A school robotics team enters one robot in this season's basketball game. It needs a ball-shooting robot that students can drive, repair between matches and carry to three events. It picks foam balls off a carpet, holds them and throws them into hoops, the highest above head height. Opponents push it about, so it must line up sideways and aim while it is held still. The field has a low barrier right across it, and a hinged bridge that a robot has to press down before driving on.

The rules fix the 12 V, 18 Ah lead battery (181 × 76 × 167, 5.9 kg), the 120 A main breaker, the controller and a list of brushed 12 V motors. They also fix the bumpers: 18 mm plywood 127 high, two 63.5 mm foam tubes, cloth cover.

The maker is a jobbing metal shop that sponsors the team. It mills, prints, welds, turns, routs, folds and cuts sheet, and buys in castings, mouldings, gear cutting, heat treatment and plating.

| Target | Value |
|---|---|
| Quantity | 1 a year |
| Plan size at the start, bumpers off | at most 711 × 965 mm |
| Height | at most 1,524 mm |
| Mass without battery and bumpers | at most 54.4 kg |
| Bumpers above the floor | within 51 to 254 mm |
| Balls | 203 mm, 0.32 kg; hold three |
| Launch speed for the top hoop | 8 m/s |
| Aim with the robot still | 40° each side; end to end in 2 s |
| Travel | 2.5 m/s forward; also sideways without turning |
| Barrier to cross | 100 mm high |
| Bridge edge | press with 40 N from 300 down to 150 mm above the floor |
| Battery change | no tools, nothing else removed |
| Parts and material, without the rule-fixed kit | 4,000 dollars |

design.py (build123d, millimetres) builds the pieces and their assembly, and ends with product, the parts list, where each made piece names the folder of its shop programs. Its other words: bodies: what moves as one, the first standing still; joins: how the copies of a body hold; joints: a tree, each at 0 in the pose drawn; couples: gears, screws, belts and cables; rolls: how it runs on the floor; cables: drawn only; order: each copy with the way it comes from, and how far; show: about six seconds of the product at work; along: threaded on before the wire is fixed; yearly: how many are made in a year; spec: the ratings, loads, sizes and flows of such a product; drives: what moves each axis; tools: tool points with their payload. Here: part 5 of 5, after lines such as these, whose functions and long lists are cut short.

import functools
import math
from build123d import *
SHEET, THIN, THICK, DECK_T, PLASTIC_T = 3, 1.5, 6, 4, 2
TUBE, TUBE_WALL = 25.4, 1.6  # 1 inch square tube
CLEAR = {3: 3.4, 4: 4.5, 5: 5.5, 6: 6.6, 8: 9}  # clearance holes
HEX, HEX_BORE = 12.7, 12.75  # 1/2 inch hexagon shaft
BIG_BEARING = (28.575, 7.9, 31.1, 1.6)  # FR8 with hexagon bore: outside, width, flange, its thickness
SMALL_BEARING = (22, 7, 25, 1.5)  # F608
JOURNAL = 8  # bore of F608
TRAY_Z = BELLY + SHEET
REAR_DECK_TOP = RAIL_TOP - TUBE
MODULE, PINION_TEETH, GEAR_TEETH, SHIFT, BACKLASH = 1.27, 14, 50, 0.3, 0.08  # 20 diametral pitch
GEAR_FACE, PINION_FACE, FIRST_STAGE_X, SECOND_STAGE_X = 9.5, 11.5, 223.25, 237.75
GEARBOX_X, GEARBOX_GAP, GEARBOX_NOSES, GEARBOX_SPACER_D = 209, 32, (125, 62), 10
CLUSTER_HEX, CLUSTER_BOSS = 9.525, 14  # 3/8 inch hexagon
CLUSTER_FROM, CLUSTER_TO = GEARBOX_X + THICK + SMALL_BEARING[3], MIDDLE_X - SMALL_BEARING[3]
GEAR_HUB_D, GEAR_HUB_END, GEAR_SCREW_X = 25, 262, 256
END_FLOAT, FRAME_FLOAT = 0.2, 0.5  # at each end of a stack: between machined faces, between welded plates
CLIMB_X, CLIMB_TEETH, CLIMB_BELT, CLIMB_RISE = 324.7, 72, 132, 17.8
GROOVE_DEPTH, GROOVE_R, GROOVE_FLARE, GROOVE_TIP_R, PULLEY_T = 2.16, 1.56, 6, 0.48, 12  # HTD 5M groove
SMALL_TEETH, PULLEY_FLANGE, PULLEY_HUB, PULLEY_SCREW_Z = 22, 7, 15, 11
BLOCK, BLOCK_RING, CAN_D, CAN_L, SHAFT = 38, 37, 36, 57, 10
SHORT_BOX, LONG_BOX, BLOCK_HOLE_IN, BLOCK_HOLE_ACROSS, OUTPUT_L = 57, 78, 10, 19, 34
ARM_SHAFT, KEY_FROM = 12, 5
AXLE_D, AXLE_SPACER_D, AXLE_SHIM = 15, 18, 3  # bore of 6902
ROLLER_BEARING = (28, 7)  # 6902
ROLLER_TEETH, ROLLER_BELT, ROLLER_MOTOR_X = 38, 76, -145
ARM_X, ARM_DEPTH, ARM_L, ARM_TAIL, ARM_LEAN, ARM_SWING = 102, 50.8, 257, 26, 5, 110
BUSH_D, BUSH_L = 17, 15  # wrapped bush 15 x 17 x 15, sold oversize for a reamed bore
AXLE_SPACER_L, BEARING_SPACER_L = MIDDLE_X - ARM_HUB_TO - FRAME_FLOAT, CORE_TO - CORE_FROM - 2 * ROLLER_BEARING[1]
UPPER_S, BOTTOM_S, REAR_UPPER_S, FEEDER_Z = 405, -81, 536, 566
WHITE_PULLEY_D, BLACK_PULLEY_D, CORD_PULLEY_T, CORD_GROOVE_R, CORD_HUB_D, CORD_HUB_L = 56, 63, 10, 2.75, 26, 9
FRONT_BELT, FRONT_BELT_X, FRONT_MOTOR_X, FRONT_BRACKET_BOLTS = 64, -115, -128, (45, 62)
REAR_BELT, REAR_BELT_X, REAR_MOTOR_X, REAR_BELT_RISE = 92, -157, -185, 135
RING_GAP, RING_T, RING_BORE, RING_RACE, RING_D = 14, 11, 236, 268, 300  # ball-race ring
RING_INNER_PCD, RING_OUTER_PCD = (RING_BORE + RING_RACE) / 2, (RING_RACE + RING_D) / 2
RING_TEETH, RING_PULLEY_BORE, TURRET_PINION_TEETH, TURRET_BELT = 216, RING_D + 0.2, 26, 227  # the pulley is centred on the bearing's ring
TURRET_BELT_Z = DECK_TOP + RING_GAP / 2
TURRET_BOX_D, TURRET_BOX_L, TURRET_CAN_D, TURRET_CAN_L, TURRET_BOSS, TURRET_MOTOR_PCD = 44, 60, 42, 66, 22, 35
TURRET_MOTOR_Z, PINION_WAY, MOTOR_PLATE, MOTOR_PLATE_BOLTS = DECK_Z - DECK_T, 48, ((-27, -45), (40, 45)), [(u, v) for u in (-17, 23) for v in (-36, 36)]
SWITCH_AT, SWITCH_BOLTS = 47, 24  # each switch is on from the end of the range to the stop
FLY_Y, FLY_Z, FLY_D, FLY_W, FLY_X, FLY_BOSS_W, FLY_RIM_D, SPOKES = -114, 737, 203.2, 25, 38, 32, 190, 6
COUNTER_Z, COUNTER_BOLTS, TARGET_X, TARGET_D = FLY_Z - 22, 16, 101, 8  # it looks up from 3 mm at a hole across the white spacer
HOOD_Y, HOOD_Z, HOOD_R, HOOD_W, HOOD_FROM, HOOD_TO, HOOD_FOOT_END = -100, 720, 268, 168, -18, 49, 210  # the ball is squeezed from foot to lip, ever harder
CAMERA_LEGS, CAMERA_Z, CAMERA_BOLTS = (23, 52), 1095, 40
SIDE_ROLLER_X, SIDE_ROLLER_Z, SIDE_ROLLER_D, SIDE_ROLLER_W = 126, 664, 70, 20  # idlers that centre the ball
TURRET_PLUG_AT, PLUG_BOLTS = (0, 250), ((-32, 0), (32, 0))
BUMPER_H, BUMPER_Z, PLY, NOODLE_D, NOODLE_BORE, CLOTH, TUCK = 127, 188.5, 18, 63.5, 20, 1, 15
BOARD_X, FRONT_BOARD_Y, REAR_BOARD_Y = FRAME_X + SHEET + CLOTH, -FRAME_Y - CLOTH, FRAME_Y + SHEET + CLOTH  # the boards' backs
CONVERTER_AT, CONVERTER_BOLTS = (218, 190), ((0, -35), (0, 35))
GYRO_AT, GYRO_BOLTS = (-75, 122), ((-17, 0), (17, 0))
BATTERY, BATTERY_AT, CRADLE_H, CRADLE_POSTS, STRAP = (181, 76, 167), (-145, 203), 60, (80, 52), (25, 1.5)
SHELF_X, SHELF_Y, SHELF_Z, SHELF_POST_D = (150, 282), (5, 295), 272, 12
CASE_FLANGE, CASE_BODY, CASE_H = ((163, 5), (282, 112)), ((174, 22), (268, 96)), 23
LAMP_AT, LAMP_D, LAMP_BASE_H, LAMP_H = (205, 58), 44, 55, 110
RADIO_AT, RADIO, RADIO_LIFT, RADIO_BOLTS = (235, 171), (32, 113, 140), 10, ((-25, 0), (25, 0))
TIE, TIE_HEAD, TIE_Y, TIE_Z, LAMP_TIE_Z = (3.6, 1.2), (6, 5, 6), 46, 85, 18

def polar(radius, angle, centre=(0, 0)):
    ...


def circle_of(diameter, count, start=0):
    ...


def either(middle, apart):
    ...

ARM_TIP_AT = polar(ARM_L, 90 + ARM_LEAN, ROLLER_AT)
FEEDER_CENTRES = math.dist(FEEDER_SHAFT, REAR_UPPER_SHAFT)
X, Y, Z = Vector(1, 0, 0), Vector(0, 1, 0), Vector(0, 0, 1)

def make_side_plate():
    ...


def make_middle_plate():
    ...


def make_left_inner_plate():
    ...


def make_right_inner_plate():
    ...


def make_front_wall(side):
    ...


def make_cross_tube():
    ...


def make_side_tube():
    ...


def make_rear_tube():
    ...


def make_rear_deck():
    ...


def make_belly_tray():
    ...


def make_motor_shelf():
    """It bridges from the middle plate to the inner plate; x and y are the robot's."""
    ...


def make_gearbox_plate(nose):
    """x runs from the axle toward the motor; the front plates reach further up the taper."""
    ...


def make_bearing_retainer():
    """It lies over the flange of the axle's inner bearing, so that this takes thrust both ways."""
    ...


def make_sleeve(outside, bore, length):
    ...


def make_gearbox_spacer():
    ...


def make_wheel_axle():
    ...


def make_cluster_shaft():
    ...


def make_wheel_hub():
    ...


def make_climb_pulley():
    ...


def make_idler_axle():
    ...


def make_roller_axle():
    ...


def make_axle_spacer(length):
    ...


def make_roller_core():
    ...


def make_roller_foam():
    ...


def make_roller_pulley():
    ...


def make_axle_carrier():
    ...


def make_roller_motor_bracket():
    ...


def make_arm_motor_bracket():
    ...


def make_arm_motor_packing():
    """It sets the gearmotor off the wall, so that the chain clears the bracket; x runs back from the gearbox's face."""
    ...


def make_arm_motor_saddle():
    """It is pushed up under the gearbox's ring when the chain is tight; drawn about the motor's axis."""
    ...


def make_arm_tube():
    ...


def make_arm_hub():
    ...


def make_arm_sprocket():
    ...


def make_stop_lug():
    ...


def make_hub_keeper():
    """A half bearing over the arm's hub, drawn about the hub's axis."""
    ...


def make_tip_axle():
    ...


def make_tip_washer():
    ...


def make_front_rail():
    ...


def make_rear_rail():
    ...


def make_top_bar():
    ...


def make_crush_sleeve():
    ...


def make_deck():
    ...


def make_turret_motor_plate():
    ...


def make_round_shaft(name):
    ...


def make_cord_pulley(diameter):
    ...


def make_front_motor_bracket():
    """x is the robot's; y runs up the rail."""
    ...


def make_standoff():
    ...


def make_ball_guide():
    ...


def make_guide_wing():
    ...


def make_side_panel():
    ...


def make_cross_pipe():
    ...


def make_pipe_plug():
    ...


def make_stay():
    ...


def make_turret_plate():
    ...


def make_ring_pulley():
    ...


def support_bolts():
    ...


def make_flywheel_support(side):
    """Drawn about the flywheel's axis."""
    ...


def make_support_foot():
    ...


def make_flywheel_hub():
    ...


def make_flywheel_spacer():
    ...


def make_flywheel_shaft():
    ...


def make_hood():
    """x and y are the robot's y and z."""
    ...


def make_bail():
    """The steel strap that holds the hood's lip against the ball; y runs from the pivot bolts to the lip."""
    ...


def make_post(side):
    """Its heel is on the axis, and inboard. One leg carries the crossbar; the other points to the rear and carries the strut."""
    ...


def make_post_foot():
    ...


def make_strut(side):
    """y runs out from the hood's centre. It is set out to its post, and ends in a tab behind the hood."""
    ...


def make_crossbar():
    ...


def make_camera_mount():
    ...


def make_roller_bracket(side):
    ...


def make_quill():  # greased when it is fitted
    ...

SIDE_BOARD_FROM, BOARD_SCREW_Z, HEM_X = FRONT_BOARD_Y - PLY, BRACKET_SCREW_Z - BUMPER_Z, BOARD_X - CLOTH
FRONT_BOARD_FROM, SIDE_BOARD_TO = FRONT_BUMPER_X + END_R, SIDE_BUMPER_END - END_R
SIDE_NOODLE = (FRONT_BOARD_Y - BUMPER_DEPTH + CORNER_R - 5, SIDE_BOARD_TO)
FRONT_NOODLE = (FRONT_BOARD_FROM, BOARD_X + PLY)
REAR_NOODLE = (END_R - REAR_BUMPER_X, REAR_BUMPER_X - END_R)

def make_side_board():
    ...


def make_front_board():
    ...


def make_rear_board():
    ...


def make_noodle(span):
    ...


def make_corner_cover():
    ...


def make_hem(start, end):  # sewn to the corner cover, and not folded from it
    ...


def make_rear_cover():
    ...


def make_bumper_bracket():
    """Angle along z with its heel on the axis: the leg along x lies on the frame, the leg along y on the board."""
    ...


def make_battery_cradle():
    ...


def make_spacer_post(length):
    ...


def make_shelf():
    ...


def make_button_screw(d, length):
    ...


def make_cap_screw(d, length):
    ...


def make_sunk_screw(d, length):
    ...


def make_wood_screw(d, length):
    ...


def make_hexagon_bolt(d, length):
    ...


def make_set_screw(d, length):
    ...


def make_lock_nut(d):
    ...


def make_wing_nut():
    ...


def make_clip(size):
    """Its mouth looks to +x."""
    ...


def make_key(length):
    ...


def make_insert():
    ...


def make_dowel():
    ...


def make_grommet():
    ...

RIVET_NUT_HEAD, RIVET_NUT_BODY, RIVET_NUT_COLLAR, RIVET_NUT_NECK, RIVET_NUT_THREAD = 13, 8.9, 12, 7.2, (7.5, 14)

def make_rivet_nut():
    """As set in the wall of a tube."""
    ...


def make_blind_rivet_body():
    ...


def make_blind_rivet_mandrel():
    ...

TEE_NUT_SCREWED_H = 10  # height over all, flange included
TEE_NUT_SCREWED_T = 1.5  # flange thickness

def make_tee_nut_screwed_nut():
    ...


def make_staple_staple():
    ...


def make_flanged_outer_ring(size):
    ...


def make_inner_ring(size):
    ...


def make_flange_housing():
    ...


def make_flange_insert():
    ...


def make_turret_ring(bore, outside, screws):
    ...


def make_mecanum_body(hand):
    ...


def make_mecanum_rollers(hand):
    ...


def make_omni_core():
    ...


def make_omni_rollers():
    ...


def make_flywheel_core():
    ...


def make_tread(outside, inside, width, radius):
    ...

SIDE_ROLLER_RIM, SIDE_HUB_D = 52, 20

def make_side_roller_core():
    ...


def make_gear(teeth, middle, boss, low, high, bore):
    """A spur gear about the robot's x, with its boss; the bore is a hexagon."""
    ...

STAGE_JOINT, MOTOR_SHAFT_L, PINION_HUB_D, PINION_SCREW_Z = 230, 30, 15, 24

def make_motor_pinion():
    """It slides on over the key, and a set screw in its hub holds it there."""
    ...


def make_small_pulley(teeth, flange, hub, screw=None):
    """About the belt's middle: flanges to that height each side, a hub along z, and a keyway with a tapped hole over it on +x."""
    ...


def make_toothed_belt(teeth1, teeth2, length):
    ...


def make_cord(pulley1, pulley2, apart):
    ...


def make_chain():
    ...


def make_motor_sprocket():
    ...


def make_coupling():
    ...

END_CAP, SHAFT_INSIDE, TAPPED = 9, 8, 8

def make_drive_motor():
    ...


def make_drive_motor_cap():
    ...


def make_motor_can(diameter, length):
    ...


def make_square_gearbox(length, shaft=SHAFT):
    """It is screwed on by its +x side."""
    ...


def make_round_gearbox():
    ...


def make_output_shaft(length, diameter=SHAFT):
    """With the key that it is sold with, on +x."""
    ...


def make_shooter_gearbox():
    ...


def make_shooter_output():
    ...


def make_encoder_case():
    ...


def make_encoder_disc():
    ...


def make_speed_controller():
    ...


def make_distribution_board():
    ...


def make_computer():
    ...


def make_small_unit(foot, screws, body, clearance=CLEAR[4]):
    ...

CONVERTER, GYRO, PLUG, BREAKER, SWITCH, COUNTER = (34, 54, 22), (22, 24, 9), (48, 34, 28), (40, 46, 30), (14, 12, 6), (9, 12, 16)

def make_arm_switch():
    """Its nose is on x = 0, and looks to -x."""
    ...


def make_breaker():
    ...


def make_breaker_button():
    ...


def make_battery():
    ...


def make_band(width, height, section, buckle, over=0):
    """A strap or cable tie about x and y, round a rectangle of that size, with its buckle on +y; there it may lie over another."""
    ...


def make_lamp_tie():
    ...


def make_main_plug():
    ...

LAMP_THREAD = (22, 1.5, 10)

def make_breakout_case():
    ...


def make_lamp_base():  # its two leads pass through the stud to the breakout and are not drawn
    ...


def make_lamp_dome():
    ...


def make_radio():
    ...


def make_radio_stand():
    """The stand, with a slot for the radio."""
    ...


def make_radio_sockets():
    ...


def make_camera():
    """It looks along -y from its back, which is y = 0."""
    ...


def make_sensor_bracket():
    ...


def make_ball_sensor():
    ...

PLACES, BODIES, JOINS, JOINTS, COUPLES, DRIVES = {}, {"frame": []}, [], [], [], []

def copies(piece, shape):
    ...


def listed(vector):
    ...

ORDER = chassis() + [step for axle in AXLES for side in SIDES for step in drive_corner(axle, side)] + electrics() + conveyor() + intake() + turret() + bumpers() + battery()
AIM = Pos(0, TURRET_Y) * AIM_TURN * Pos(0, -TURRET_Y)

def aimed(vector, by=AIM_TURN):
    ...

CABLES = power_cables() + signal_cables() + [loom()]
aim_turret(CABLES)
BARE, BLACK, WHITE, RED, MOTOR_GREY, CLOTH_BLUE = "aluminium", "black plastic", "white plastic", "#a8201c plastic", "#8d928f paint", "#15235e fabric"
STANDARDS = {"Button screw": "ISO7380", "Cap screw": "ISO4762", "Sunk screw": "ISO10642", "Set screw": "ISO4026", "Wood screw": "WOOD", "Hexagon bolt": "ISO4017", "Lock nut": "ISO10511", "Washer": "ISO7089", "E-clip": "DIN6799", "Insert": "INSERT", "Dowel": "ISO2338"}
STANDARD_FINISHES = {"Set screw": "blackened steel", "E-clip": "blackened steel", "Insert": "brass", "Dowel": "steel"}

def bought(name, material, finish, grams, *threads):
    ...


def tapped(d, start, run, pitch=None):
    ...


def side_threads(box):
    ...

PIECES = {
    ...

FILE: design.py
    "Roller gearbox": bought("planetary gearmotor 16:1, 38 square, with 550 motor 12 V and keyed shaft", "aluminium", "aluminium", 230, *side_threads(SHORT_BOX)),
    "Roller motor": bought("planetary gearmotor 16:1, 38 square, with 550 motor 12 V and keyed shaft", "steel", MOTOR_GREY, 220),
    "Roller motor shaft": bought("planetary gearmotor 16:1, 38 square, with 550 motor 12 V and keyed shaft", "steel", "steel", 30),
    "Belt gearbox": bought("planetary gearmotor 26:1, 38 square, with 550 motor 12 V and keyed shaft", "aluminium", "aluminium", 230, *side_threads(SHORT_BOX)),
    "Belt motor": bought("planetary gearmotor 26:1, 38 square, with 550 motor 12 V and keyed shaft", "steel", MOTOR_GREY, 220),
    "Belt motor shaft": bought("planetary gearmotor 26:1, 38 square, with 550 motor 12 V and keyed shaft", "steel", "steel", 30),
    "Arm gearbox": bought("planetary gearmotor 256:1, 38 square, with 550 motor 12 V, encoder and keyed 12 mm shaft", "aluminium", "aluminium", 330, *side_threads(LONG_BOX)),
    "Arm motor": bought("planetary gearmotor 256:1, 38 square, with 550 motor 12 V, encoder and keyed 12 mm shaft", "steel", MOTOR_GREY, 220),
    "Arm motor shaft": bought("planetary gearmotor 256:1, 38 square, with 550 motor 12 V, encoder and keyed 12 mm shaft", "steel", "steel", 30),
    "Turret gearbox": bought("planetary gearmotor 71:1, 44 round, with 775 motor 12 V, encoder and keyed shaft", "steel", "steel", 450, *[tapped(4, (x, y, 0), -Z * TAPPED) for x, y in circle_of(TURRET_MOTOR_PCD, 4, 45)]),
    "Turret motor": bought("planetary gearmotor 71:1, 44 round, with 775 motor 12 V, encoder and keyed shaft", "steel", MOTOR_GREY, 340),
    "Turret motor shaft": bought("planetary gearmotor 71:1, 44 round, with 775 motor 12 V, encoder and keyed shaft", "steel", "steel", 20),
    "Shooter gearbox": bought("spur gearbox 5:1 with two 550 motors 12 V, hollow 1/2 inch hexagon output", "aluminium", "aluminium", 300, *[tapped(5, (u, v, 0), -Z * 12) for u, v in support_bolts()[:3]]),
    "Shooter gearbox output": bought("spur gearbox 5:1 with two 550 motors 12 V, hollow 1/2 inch hexagon output", "steel", "steel", 40),
    "Shooter motor": bought("spur gearbox 5:1 with two 550 motors 12 V, hollow 1/2 inch hexagon output", "steel", MOTOR_GREY, 220),
    "Encoder case": bought("optical quadrature encoder 5 V, 360 lines, bore 6", "ABS", BLACK, 6),
    "Encoder disc": bought("optical quadrature encoder 5 V, 360 lines, bore 6", "aluminium", "aluminium", 2),
    "Speed controller": bought("pulse-width speed controller 12 V 40 A with fan and settable current limit", "ABS", BLACK, 115),
    "Distribution board": bought("power distribution board 12 V, 20 branches with 40, 30 and 20 A breakers, 24 V outlet", "ABS", "#2a3f66 plastic", 730),
    "Computer": bought("modular real-time controller 24 V 20 W, four slots", "aluminium", "grey paint", 900),
    "Converter": bought("DC converter 12 V to 5 V 5 A", "aluminium", "black paint", 80),
    "Gyro": bought("yaw rate gyro module 5 V", "ABS", "green plastic", 10),
    "Main breaker": bought("main circuit breaker 120 A with stop button", "ABS", BLACK, 110),
    "Main breaker button": bought("main circuit breaker 120 A with stop button", "ABS", RED, 2),
    "Loom plug": bought("keyed plug and socket, 20 poles of 5 A, with foot", "ABS", BLACK, 55),
    "Main plug": bought("two-pole battery plug pair 120 A, keyed", "PC", RED, 70),
    "Battery": bought("sealed lead battery 12 V 18 Ah", "ABS", "dark grey plastic", 5900),
    "Battery strap": bought("webbing strap 25 x 600 with cam buckle", "fabric", "black fabric", 35),
    "Short cable tie": bought("cable tie 3.6 x 300, nylon, 180 N", "PA6", WHITE, 2) | {"flexible": True},
    "Long cable tie": bought("cable tie 3.6 x 400, nylon, 180 N", "PA6", WHITE, 2) | {"flexible": True},
    "Lamp cable tie": bought("cable tie 3.6 x 200, nylon, 180 N", "PA6", WHITE, 1) | {"flexible": True},
    "Breakout case": bought("digital breakout board 12 V in its case", "ABS", BLACK, 190, tapped(LAMP_THREAD[0], (*LAMP_AT, CASE_H), -Z * (LAMP_THREAD[2] + 2), LAMP_THREAD[1])),
    "Signal lamp": bought("signal lamp 12 V 1 W, M22 stud", "ABS", "#4a4c4c plastic", 70, tapped(LAMP_THREAD[0], (0, 0, 0), -Z * LAMP_THREAD[2], LAMP_THREAD[1]) | {"male": True}),
    "Signal lamp dome": bought("signal lamp 12 V 1 W, M22 stud", "PC", "clear", 20),
    "Radio": bought("wireless bridge 5 V 2 A with stand", "ABS", WHITE, 260),
    "Radio stand": bought("wireless bridge 5 V 2 A with stand", "ABS", BLACK, 30),
    "Radio sockets": bought("wireless bridge 5 V 2 A with stand", "ABS", BLACK, 10),
    "Camera": bought("network camera 5 V 2.5 W", "ABS", WHITE, 95, *[tapped(4, (x, 0, 0), -Y * TAPPED) for x in either(0, CAMERA_BOLTS)]),
    "Ball sensor bracket": bought("photoelectric sensor 12 V with bracket", "ABS", BLACK, 30),
    "Ball sensor": bought("photoelectric sensor 12 V with bracket", "ABS", "#d9b012 plastic", 12),
    "Flywheel counter": bought("reflective optical sensor 5 V", "ABS", BLACK, 5),
    "Turret switch": bought("flat inductive proximity switch 12 V, sensing 4 mm at its top face", "ABS", BLACK, 6),
    "Arm switch": bought("flat inductive proximity switch 12 V, 26 x 10 x 6, sensing 2.5 mm at its nose", "ABS", BLACK, 4),
    "Blind rivet": bought("blind rivet 4.8 x 10, dome, aluminium, grip 4 to 6", "aluminium AlMg3.5", "aluminium", 0.58) | {"set": True},
    "Rivet mandrel": bought("blind rivet 4.8 x 10, dome, aluminium, grip 4 to 6", "mild steel", "zinc steel", 0.65) | {"set": True},
    "Tee nut": bought("screw-on tee nut M6 x 10, flange 25, steel", "mild steel", "zinc steel", 6.7, tapped(6, (0, 0, TEE_NUT_SCREWED_T), -Z * TEE_NUT_SCREWED_H)),
    "Rivet nut": bought("blind rivet nut M6, flat head, sheet 0.5-3, steel", "zinc steel", "zinc steel", 4.28, tapped(6, (0, 0, -RIVET_NUT_THREAD[0]), Z * (RIVET_NUT_THREAD[0] - RIVET_NUT_THREAD[1]))) | {"set": True},
    "Shim ring": bought("shim ring 8 x 16 x 1", "steel", "steel", 1.2),
    "Key 3x10": bought("parallel key DIN6885 A 3 x 3 x 10, steel C45", "steel C45", "steel", 0.66),
    "Key 3x16": bought("parallel key DIN6885 A 3 x 3 x 16, steel C45", "steel C45", "steel", 1.08),
    "Grommet": bought("push-in rubber grommet, hole 8, bore 4, 4 mm panel", "rubber", "black rubber", 0.5) | {"flexible": True},
    "Staple": bought("staple 80/8, crown 12.8 x leg 8, upholstery", "zinc steel", "zinc steel", 0.13),
    "Wing nut M5": {"bought": "DIN315 M5"},
}
for name in PLACES:
    kind, _, size = name.rpartition(" ")
    if kind in STANDARDS:
        PIECES[name] = {"bought": f"{STANDARDS[kind]} {size}", "finish": STANDARD_FINISHES.get(kind, "zinc steel")}

if __name__ == "__main__":
    assembly = Compound(children=[
        *copies("Side plate", make_side_plate()),  # Side plate
        *copies("Middle plate", make_middle_plate()),  # Middle plate
        *copies("Left inner plate", make_left_inner_plate()),  # Left inner plate
        *copies("Right inner plate", make_right_inner_plate()),  # Right inner plate
        *copies("Left front wall", make_front_wall(-1)),  # Left front wall
        *copies("Right front wall", make_front_wall(1)),  # Right front wall
        *copies("Rear deck", make_rear_deck()),  # Rear deck
        *copies("Belly tray", make_belly_tray()),  # Belly tray
        *copies("Motor shelf", make_motor_shelf()),  # Motor shelf
        *copies("Front gearbox plate", make_gearbox_plate(GEARBOX_NOSES[0])),  # Front gearbox plate
        *copies("Rear gearbox plate", make_gearbox_plate(GEARBOX_NOSES[1])),  # Rear gearbox plate
        *copies("Bearing retainer", make_bearing_retainer()),  # Bearing retainer
        *copies("Roller motor bracket", make_roller_motor_bracket()),  # Roller motor bracket
        *copies("Arm motor bracket", make_arm_motor_bracket()),  # Arm motor bracket
        *copies("Stop lug", make_stop_lug()),  # Stop lug
        *copies("Front motor bracket", make_front_motor_bracket()),  # Front motor bracket
        *copies("Tip washer", make_tip_washer()),  # Tip washer
        *copies("Deck", make_deck()),  # Deck
        *copies("Turret motor plate", make_turret_motor_plate()),  # Turret motor plate
        *copies("Side panel", make_side_panel()),  # Side panel
        *copies("Stay", make_stay()),  # Stay
        *copies("Turret plate", make_turret_plate()),  # Turret plate
        *copies("Left flywheel support", make_flywheel_support(-1)),  # Left flywheel support
        *copies("Right flywheel support", make_flywheel_support(1)),  # Right flywheel support
        *copies("Support foot", make_support_foot()),  # Support foot
        *copies("Post foot", make_post_foot()),  # Post foot
        *copies("Left strut", make_strut(-1)),  # Left strut
        *copies("Right strut", make_strut(1)),  # Right strut
        *copies("Crossbar", make_crossbar()),  # Crossbar
        *copies("Left roller bracket", make_roller_bracket(-1)),  # Left roller bracket
        *copies("Right roller bracket", make_roller_bracket(1)),  # Right roller bracket
        *copies("Battery cradle", make_battery_cradle()),  # Battery cradle
        *copies("Bail", make_bail()),  # Bail
        *copies("Quill", make_quill()),  # Quill
        *copies("Roller axle", make_roller_axle()),  # Roller axle
        *copies("Hood", make_hood()),  # Hood
        *copies("Axle carrier", make_axle_carrier()),  # Axle carrier
        *copies("Cross tube", make_cross_tube()),  # Cross tube
        *copies("Side tube", make_side_tube()),  # Side tube
        *copies("Rear tube", make_rear_tube()),  # Rear tube
        *copies("Arm tube", make_arm_tube()),  # Arm tube
        *copies("Front rail", make_front_rail()),  # Front rail
        *copies("Rear rail", make_rear_rail()),  # Rear rail
        *copies("Top bar", make_top_bar()),  # Top bar
        *copies("Bumper bracket", make_bumper_bracket()),  # Bumper bracket
        *copies("Left post", make_post(-1)),  # Left post
        *copies("Right post", make_post(1)),  # Right post
        *copies("Gearbox spacer", make_gearbox_spacer()),  # Gearbox spacer
        *copies("Wheel hub", make_wheel_hub()),  # Wheel hub
        *copies("Climb pulley", make_climb_pulley()),  # Climb pulley
        *copies("Idler axle", make_idler_axle()),  # Idler axle
        *copies("Roller core", make_roller_core()),  # Roller core
        *copies("Roller pulley", make_roller_pulley()),  # Roller pulley
        *copies("Axle shim", make_axle_spacer(AXLE_SHIM)),  # Axle shim

        *copies("Axle spacer", make_axle_spacer(AXLE_SPACER_L)),  # Axle spacer
        *copies("Bearing spacer", make_axle_spacer(BEARING_SPACER_L)),  # Bearing spacer
        *copies("Arm hub", make_arm_hub()),  # Arm hub
        *copies("Arm motor packing", make_arm_motor_packing()),  # Arm motor packing
        *copies("Flywheel hub", make_flywheel_hub()),  # Flywheel hub
        *copies("Cradle post", make_spacer_post(CRADLE_H)),  # Cradle post
        *copies("Wheel axle", make_wheel_axle()),  # Wheel axle
        *copies("Cluster shaft", make_cluster_shaft()),  # Cluster shaft
        *copies("Tip axle", make_tip_axle()),  # Tip axle
        *copies("Flywheel shaft", make_flywheel_shaft()),  # Flywheel shaft
        *copies("Cord shaft", make_round_shaft("Cord shaft")),  # Cord shaft
        *copies("Lower shaft", make_round_shaft("Lower shaft")),  # Lower shaft
        *copies("Bottom shaft", make_round_shaft("Bottom shaft")),  # Bottom shaft
        *copies("Stub shaft", make_round_shaft("Stub shaft")),  # Stub shaft
        *copies("Small crush sleeve", make_crush_sleeve()),  # Small crush sleeve
        *copies("Arm sprocket", make_arm_sprocket()),  # Arm sprocket
        *copies("Roller foam", make_roller_foam()),  # Roller foam
        *copies("White cord pulley", make_cord_pulley(WHITE_PULLEY_D)),  # White cord pulley
        *copies("Black cord pulley", make_cord_pulley(BLACK_PULLEY_D)),  # Black cord pulley
        *copies("Standoff", make_standoff()),  # Standoff
        *copies("Pipe plug", make_pipe_plug()),  # Pipe plug
        *copies("Cross pipe", make_cross_pipe()),  # Cross pipe
        *copies("Flywheel spacer", make_flywheel_spacer()),  # Flywheel spacer
        *copies("Camera mount", make_camera_mount()),  # Camera mount
        *copies("Ring pulley", make_ring_pulley()),  # Ring pulley
        *copies("Hub keeper", make_hub_keeper()),  # Hub keeper
        *copies("Long shelf post", make_spacer_post(SHELF_Z - TRAY_Z)),  # Long shelf post
        *copies("Short shelf post", make_spacer_post(SHELF_Z - REAR_DECK_TOP)),  # Short shelf post
        *copies("Shelf", make_shelf()),  # Shelf
        *copies("Ball guide", make_ball_guide()),  # Ball guide
        *copies("Guide wing", make_guide_wing()),  # Guide wing
        *copies("Side board", make_side_board()),  # Side board
        *copies("Side noodle", make_noodle(SIDE_NOODLE)),  # Side noodle
        *copies("Front board", make_front_board()),  # Front board
        *copies("Front noodle", make_noodle(FRONT_NOODLE)),  # Front noodle
        *copies("Rear board", make_rear_board()),  # Rear board
        *copies("Rear noodle", make_noodle(REAR_NOODLE)),  # Rear noodle
        *copies("Corner bumper cover", make_corner_cover()),  # Corner bumper cover
        *copies("Side hem", make_hem(FRONT_BOARD_Y, SIDE_BOARD_TO)),  # Side hem
        *copies("Front hem", make_hem(FRONT_BOARD_FROM, HEM_X)),  # Front hem
        *copies("Rear bumper cover", make_rear_cover()),  # Rear bumper cover
        *copies("Arm motor saddle", make_arm_motor_saddle()),  # Arm motor saddle
        *copies("Axle bearing outer ring", make_flanged_outer_ring(BIG_BEARING)),  # Axle bearing outer ring
        *copies("Axle bearing inner ring", make_inner_ring(BIG_BEARING)),  # Axle bearing inner ring
        *copies("Gearbox bearing outer ring", make_flanged_outer_ring(SMALL_BEARING)),  # Gearbox bearing outer ring
        *copies("Gearbox bearing inner ring", make_inner_ring(SMALL_BEARING)),  # Gearbox bearing inner ring
        *copies("Roller bearing outer ring", make_sleeve(ROLLER_BEARING[0], 19.7, ROLLER_BEARING[1])),  # Roller bearing outer ring
        *copies("Roller bearing inner ring", make_sleeve(19.2, AXLE_D, ROLLER_BEARING[1])),  # Roller bearing inner ring
        *copies("Arm bush", make_sleeve(BUSH_D, AXLE_D, BUSH_L)),  # Arm bush
        *copies("Flange bearing", make_flange_housing()),  # Flange bearing
        *copies("Flange bearing insert", make_flange_insert()),  # Flange bearing insert
        *copies("Turret bearing inner ring", make_turret_ring(RING_BORE, RING_RACE - 0.1, RING_INNER_PCD)),  # Turret bearing inner ring
        *copies("Turret bearing outer ring", make_turret_ring(RING_RACE, RING_D, RING_OUTER_PCD)),  # Turret bearing outer ring
        *copies("Left-hand mecanum wheel", make_mecanum_body(-1)),  # Left-hand mecanum wheel
        *copies("Left-hand mecanum rollers", make_mecanum_rollers(-1)),  # Left-hand mecanum rollers
        *copies("Right-hand mecanum wheel", make_mecanum_body(1)),  # Right-hand mecanum wheel
        *copies("Right-hand mecanum rollers", make_mecanum_rollers(1)),  # Right-hand mecanum rollers
        *copies("Omni wheel", make_omni_core()),  # Omni wheel
        *copies("Omni rollers", make_omni_rollers()),  # Omni rollers
        *copies("Flywheel", make_flywheel_core()),  # Flywheel
        *copies("Flywheel tread", make_tread(FLY_D, FLY_RIM_D, FLY_W, 3)),  # Flywheel tread
        *copies("Side roller", make_side_roller_core()),  # Side roller
        *copies("Side roller tread", make_tread(SIDE_ROLLER_D, SIDE_ROLLER_RIM, SIDE_ROLLER_W, 8)),  # Side roller tread
        *copies("Output gear", make_gear(GEAR_TEETH, SECOND_STAGE_X, GEAR_HUB_D, SECOND_STAGE_X - GEAR_FACE / 2, GEAR_HUB_END, HEX_BORE)),  # Output gear
        *copies("Cluster gear", make_gear(GEAR_TEETH, FIRST_STAGE_X, CLUSTER_BOSS, CLUSTER_FROM + END_FLOAT, STAGE_JOINT, CLUSTER_HEX + 0.05)),  # Cluster gear
        *copies("Cluster pinion", make_gear(PINION_TEETH, SECOND_STAGE_X, CLUSTER_BOSS, STAGE_JOINT, CLUSTER_TO - END_FLOAT, CLUSTER_HEX + 0.05)),  # Cluster pinion
        *copies("Motor pinion", make_motor_pinion()),  # Motor pinion
        *copies("Belt pulley", make_small_pulley(SMALL_TEETH, PULLEY_FLANGE, PULLEY_HUB, PULLEY_SCREW_Z)),  # Belt pulley
        *copies("Yellow belt pulley", make_small_pulley(SMALL_TEETH, PULLEY_FLANGE, PULLEY_HUB, PULLEY_SCREW_Z)),  # Yellow belt pulley
        *copies("Idler pulley", make_small_pulley(SMALL_TEETH, PULLEY_FLANGE, PULLEY_HUB)),  # Idler pulley
        *copies("Turret pulley", make_small_pulley(TURRET_PINION_TEETH, PULLEY_T / 2, PULLEY_T / 2, 0)),  # Turret pulley
        *copies("Climb belt", make_toothed_belt(CLIMB_TEETH, SMALL_TEETH, CLIMB_BELT)),  # Climb belt
        *copies("Roller belt", make_toothed_belt(ROLLER_TEETH, SMALL_TEETH, ROLLER_BELT)),  # Roller belt
        *copies("Front drive belt", make_toothed_belt(SMALL_TEETH, SMALL_TEETH, FRONT_BELT)),  # Front drive belt
        *copies("Rear drive belt", make_toothed_belt(SMALL_TEETH, SMALL_TEETH, REAR_BELT)),  # Rear drive belt
        *copies("Turret belt", make_toothed_belt(RING_TEETH, TURRET_PINION_TEETH, TURRET_BELT)),  # Turret belt
        *copies("Front cord", make_cord(WHITE_PULLEY_D, BLACK_PULLEY_D, UPPER_S)),  # Front cord
        *copies("Rear cord", make_cord(WHITE_PULLEY_D, WHITE_PULLEY_D, REAR_UPPER_S - BOTTOM_S)),  # Rear cord
        *copies("Feeder cord", make_cord(WHITE_PULLEY_D, WHITE_PULLEY_D, FEEDER_CENTRES)),  # Feeder cord
        *copies("Chain", make_chain()),  # Chain
        *copies("Motor sprocket", make_motor_sprocket()),  # Motor sprocket
        *copies("Shaft coupling", make_coupling()),  # Shaft coupling
        *copies("Drive motor", make_drive_motor()),  # Drive motor
        *copies("Drive motor cap", make_drive_motor_cap()),  # Drive motor cap
        *copies("Drive motor shaft", make_output_shaft(MOTOR_SHAFT_L, JOURNAL)),  # Drive motor shaft
        *copies("Roller gearbox", make_square_gearbox(SHORT_BOX)),  # Roller gearbox
        *copies("Roller motor", make_motor_can(CAN_D, CAN_L)),  # Roller motor
        *copies("Roller motor shaft", make_output_shaft(OUTPUT_L)),  # Roller motor shaft
        *copies("Belt gearbox", make_square_gearbox(SHORT_BOX)),  # Belt gearbox
        *copies("Belt motor", make_motor_can(CAN_D, CAN_L)),  # Belt motor
        *copies("Belt motor shaft", make_output_shaft(OUTPUT_L)),  # Belt motor shaft
        *copies("Arm gearbox", make_square_gearbox(LONG_BOX, ARM_SHAFT)),  # Arm gearbox
        *copies("Arm motor", make_motor_can(CAN_D, CAN_L)),  # Arm motor
        *copies("Arm motor shaft", make_output_shaft(OUTPUT_L, ARM_SHAFT)),  # Arm motor shaft
        *copies("Turret gearbox", make_round_gearbox()),  # Turret gearbox
        *copies("Turret motor", make_motor_can(TURRET_CAN_D, TURRET_CAN_L)),  # Turret motor
        *copies("Turret motor shaft", make_output_shaft(TURRET_BELT_Z + PULLEY_T / 2 - TURRET_MOTOR_Z)),  # Turret motor shaft
        *copies("Shooter gearbox", make_shooter_gearbox()),  # Shooter gearbox
        *copies("Shooter gearbox output", make_shooter_output()),  # Shooter gearbox output
        *copies("Shooter motor", make_motor_can(CAN_D, CAN_L)),  # Shooter motor
        *copies("Encoder case", make_encoder_case()),  # Encoder case
        *copies("Encoder disc", make_encoder_disc()),  # Encoder disc
        *copies("Speed controller", make_speed_controller()),  # Speed controller
        *copies("Distribution board", make_distribution_board()),  # Distribution board
        *copies("Computer", make_computer()),  # Computer
        *copies("Converter", make_small_unit((CONVERTER[0], 82), CONVERTER_BOLTS, CONVERTER)),  # Converter
        *copies("Gyro", make_small_unit((44, GYRO[1]), GYRO_BOLTS, GYRO)),  # Gyro
        *copies("Main breaker", make_breaker()),  # Main breaker
        *copies("Main breaker button", make_breaker_button()),  # Main breaker button
        *copies("Loom plug", make_small_unit((76, PLUG[1]), PLUG_BOLTS, PLUG)),  # Loom plug
        *copies("Main plug", make_main_plug()),  # Main plug
        *copies("Battery", make_battery()),  # Battery
        *copies("Battery strap", make_band(BATTERY[1], BATTERY[2] + SHEET, STRAP, (40, 9, 32))),  # Battery strap
        *copies("Short cable tie", make_band(*RADIO[:2], TIE, TIE_HEAD, TIE[1])),  # Short cable tie
        *copies("Long cable tie", make_band(RADIO[0], SHEET + RADIO_LIFT + RADIO[2], TIE, TIE_HEAD)),  # Long cable tie
        *copies("Lamp cable tie", make_lamp_tie()),  # Lamp cable tie
        *copies("Breakout case", make_breakout_case()),  # Breakout case
        *copies("Signal lamp", make_lamp_base()),  # Signal lamp
        *copies("Signal lamp dome", make_lamp_dome()),  # Signal lamp dome
        *copies("Radio", make_radio()),  # Radio
        *copies("Radio stand", make_radio_stand()),  # Radio stand
        *copies("Radio sockets", make_radio_sockets()),  # Radio sockets
        *copies("Camera", make_camera()),  # Camera
        *copies("Ball sensor bracket", make_sensor_bracket()),  # Ball sensor bracket
        *copies("Ball sensor", make_ball_sensor()),  # Ball sensor
        *copies("Flywheel counter", make_small_unit((24, COUNTER[1]), [(u, 0) for u in either(0, COUNTER_BOLTS)], COUNTER, CLEAR[3])),  # Flywheel counter
        *copies("Turret switch", make_small_unit((32, SWITCH[1]), [(u, 0) for u in either(0, SWITCH_BOLTS)], SWITCH, CLEAR[3])),  # Turret switch
        *copies("Arm switch", make_arm_switch()),  # Arm switch
        *copies("Blind rivet", make_blind_rivet_body()),  # Blind rivet
        *copies("Rivet mandrel", make_blind_rivet_mandrel()),  # Rivet mandrel
        *copies("Tee nut", make_tee_nut_screwed_nut()),  # Tee nut
        *copies("Rivet nut", make_rivet_nut()),  # Rivet nut
        *copies("Shim ring", make_sleeve(16, 8, CLOTH)),  # Shim ring
        *copies("Key 3x10", make_key(10)),  # Key 3x10
        *copies("Key 3x16", make_key(16)),  # Key 3x16
        *copies("Grommet", make_grommet()),  # Grommet
        *copies("Staple", make_staple_staple()),  # Staple
        *copies("Wing nut M5", make_wing_nut()),  # Wing nut M5
        *copies("Button screw M3x6", make_button_screw(3, 6)),  # Button screw M3x6
        *copies("Button screw M3x8", make_button_screw(3, 8)),  # Button screw M3x8
        *copies("Button screw M3x10", make_button_screw(3, 10)),  # Button screw M3x10
        *copies("Button screw M4x8", make_button_screw(4, 8)),  # Button screw M4x8
        *copies("Button screw M4x10", make_button_screw(4, 10)),  # Button screw M4x10
        *copies("Button screw M4x12", make_button_screw(4, 12)),  # Button screw M4x12
        *copies("Button screw M4x20", make_button_screw(4, 20)),  # Button screw M4x20
        *copies("Button screw M5x8", make_button_screw(5, 8)),  # Button screw M5x8
        *copies("Button screw M5x12", make_button_screw(5, 12)),  # Button screw M5x12
        *copies("Button screw M5x16", make_button_screw(5, 16)),  # Button screw M5x16
        *copies("Button screw M5x20", make_button_screw(5, 20)),  # Button screw M5x20
        *copies("Button screw M5x35", make_button_screw(5, 35)),  # Button screw M5x35
        *copies("Button screw M5x40", make_button_screw(5, 40)),  # Button screw M5x40
        *copies("Button screw M5x45", make_button_screw(5, 45)),  # Button screw M5x45
        *copies("Cap screw M4x8", make_cap_screw(4, 8)),  # Cap screw M4x8
        *copies("Cap screw M4x14", make_cap_screw(4, 14)),  # Cap screw M4x14
        *copies("Cap screw M5x40", make_cap_screw(5, 40)),  # Cap screw M5x40
        *copies("Cap screw M5x45", make_cap_screw(5, 45)),  # Cap screw M5x45
        *copies("Cap screw M5x55", make_cap_screw(5, 55)),  # Cap screw M5x55
        *copies("Cap screw M6x12", make_cap_screw(6, 12)),  # Cap screw M6x12
        *copies("Cap screw M6x16", make_cap_screw(6, 16)),  # Cap screw M6x16
        *copies("Cap screw M8x16", make_cap_screw(8, 16)),  # Cap screw M8x16
        *copies("Cap screw M8x20", make_cap_screw(8, 20)),  # Cap screw M8x20
        *copies("Dowel 6x45", make_dowel()),  # Dowel 6x45
        *copies("E-clip 6", make_clip(6)),  # E-clip 6
        *copies("E-clip 9", make_clip(9)),  # E-clip 9
        *copies("E-clip 10", make_clip(10)),  # E-clip 10
        *copies("Hexagon bolt M6x20", make_hexagon_bolt(6, 20)),  # Hexagon bolt M6x20
        *copies("Hexagon bolt M6x25", make_hexagon_bolt(6, 25)),  # Hexagon bolt M6x25
        *copies("Hexagon bolt M6x45", make_hexagon_bolt(6, 45)),  # Hexagon bolt M6x45
        *copies("Insert M4x6", make_insert()),  # Insert M4x6
        *copies("Lock nut M4", make_lock_nut(4)),  # Lock nut M4
        *copies("Lock nut M5", make_lock_nut(5)),  # Lock nut M5
        *copies("Lock nut M6", make_lock_nut(6)),  # Lock nut M6
        *copies("Set screw M4x3", make_set_screw(4, 3)),  # Set screw M4x3
        *copies("Set screw M4x4", make_set_screw(4, 4)),  # Set screw M4x4
        *copies("Set screw M4x5", make_set_screw(4, 5)),  # Set screw M4x5
        *copies("Set screw M4x6", make_set_screw(4, 6)),  # Set screw M4x6
        *copies("Set screw M4x10", make_set_screw(4, 10)),  # Set screw M4x10
        *copies("Set screw M5x6", make_set_screw(5, 6)),  # Set screw M5x6
        *copies("Set screw M5x20", make_set_screw(5, 20)),  # Set screw M5x20
        *copies("Sunk screw M4x10", make_sunk_screw(4, 10)),  # Sunk screw M4x10
        *copies("Sunk screw M4x16", make_sunk_screw(4, 16)),  # Sunk screw M4x16
        *copies("Washer M5", make_sleeve(10, 5.3, 1)),  # Washer M5
        *copies("Wood screw 3x12", make_wood_screw(3, 12)),  # Wood screw 3x12
        *copies("Wood screw 4x16", make_wood_screw(4, 16)),  # Wood screw 4x16
        *copies("Wood screw 4x40", make_wood_screw(4, 40)),  # Wood screw 4x40
    ])

product = {
    "name": "Ball-shooting competition robot",
    "yearly": 1,
    "pieces": PIECES,
    "bodies": BODIES,
    "joins": JOINS,
    "joints": JOINTS,
    "couples": COUPLES,
    "drives": DRIVES,
    "tools": [{"on": "Hood-1", "at": aimed((0, *polar(HOOD_R - FLY_D / 2, HOOD_TO, (HOOD_Y, HOOD_Z))), AIM), "payload_kg": 0.32}, {"on": "Tip axle-1", "at": listed((ARM_X + TUBE / 2, *ARM_TIP_AT)), "payload_kg": 4}],
    "rolls": {"along": [0, -1, 0], "wheels": [[body, next(copy for copy in BODIES[body] if "mecanum rollers" in copy)] for body in BODIES if body.startswith(("front", "rear")) and body.endswith(" wheel")]},
    # 12 V, 120 A: battery, red plug, main breaker (its button cuts every drive), distribution board; 13 mm2. The frame carries no current.
    # 12 V, 40 A branches, 3.3 mm2: four speed controllers, one to each drive motor.
    # 12 V, 30 A branches, 2.1 mm2: seven speed controllers, for roller, arm, front belts, rear belts, turret and, inside the loom's sleeve, both shooter motors.
    # The arm's controller limits its current to 30 A, the turret's to 5 A; the breakers only guard the wires.
    # 24 V, 1 A from the board: computer. 12 V, 20 A: breakout and signal lamp. 5 V, 5 A from the converter: radio and, through the loom, camera.
    # Computer: a 37-way cable to the breakout; gyro; network cables to radio and camera. A lost radio link stops all pulses.
    # Breakout, three-core or four-core cables: a pulse line to each controller; four wheel encoders, arm and turret encoders, two arm switches, two turret switches;
    # a six-core cable through the loom to ball sensor and flywheel counter. The ball sensor stops the belts with the ball 55 mm short of the flywheels.
    # No joint has a brake: the controllers short their motors. Each controller feeds its own fan.
    # Cables end in crimped, insulated terminals and are tied to the nearest frame member; terminals and ties are not drawn
    "cables": CABLES,
    "order": ORDER,
    "show": [
        {"move": {"roll": 300, "roller": 1080, "front belts": 720, "rear belts": -720}, "seconds": 1.6, "steady": True},
        {"move": {"turret": 40, "flywheels": 720}, "seconds": 1},
        {"move": {"turret": -20, "flywheels": 2160, "front belts": 1440, "rear belts": -1440}, "seconds": 1.4, "steady": True},
        {"move": {"arm": 100, "turret": 0}, "seconds": 1.1},
        {"move": {"arm": 0, "roll": 0}, "seconds": 1.1}],
    "spec": {"grams": 59000, "volts": 12},
}
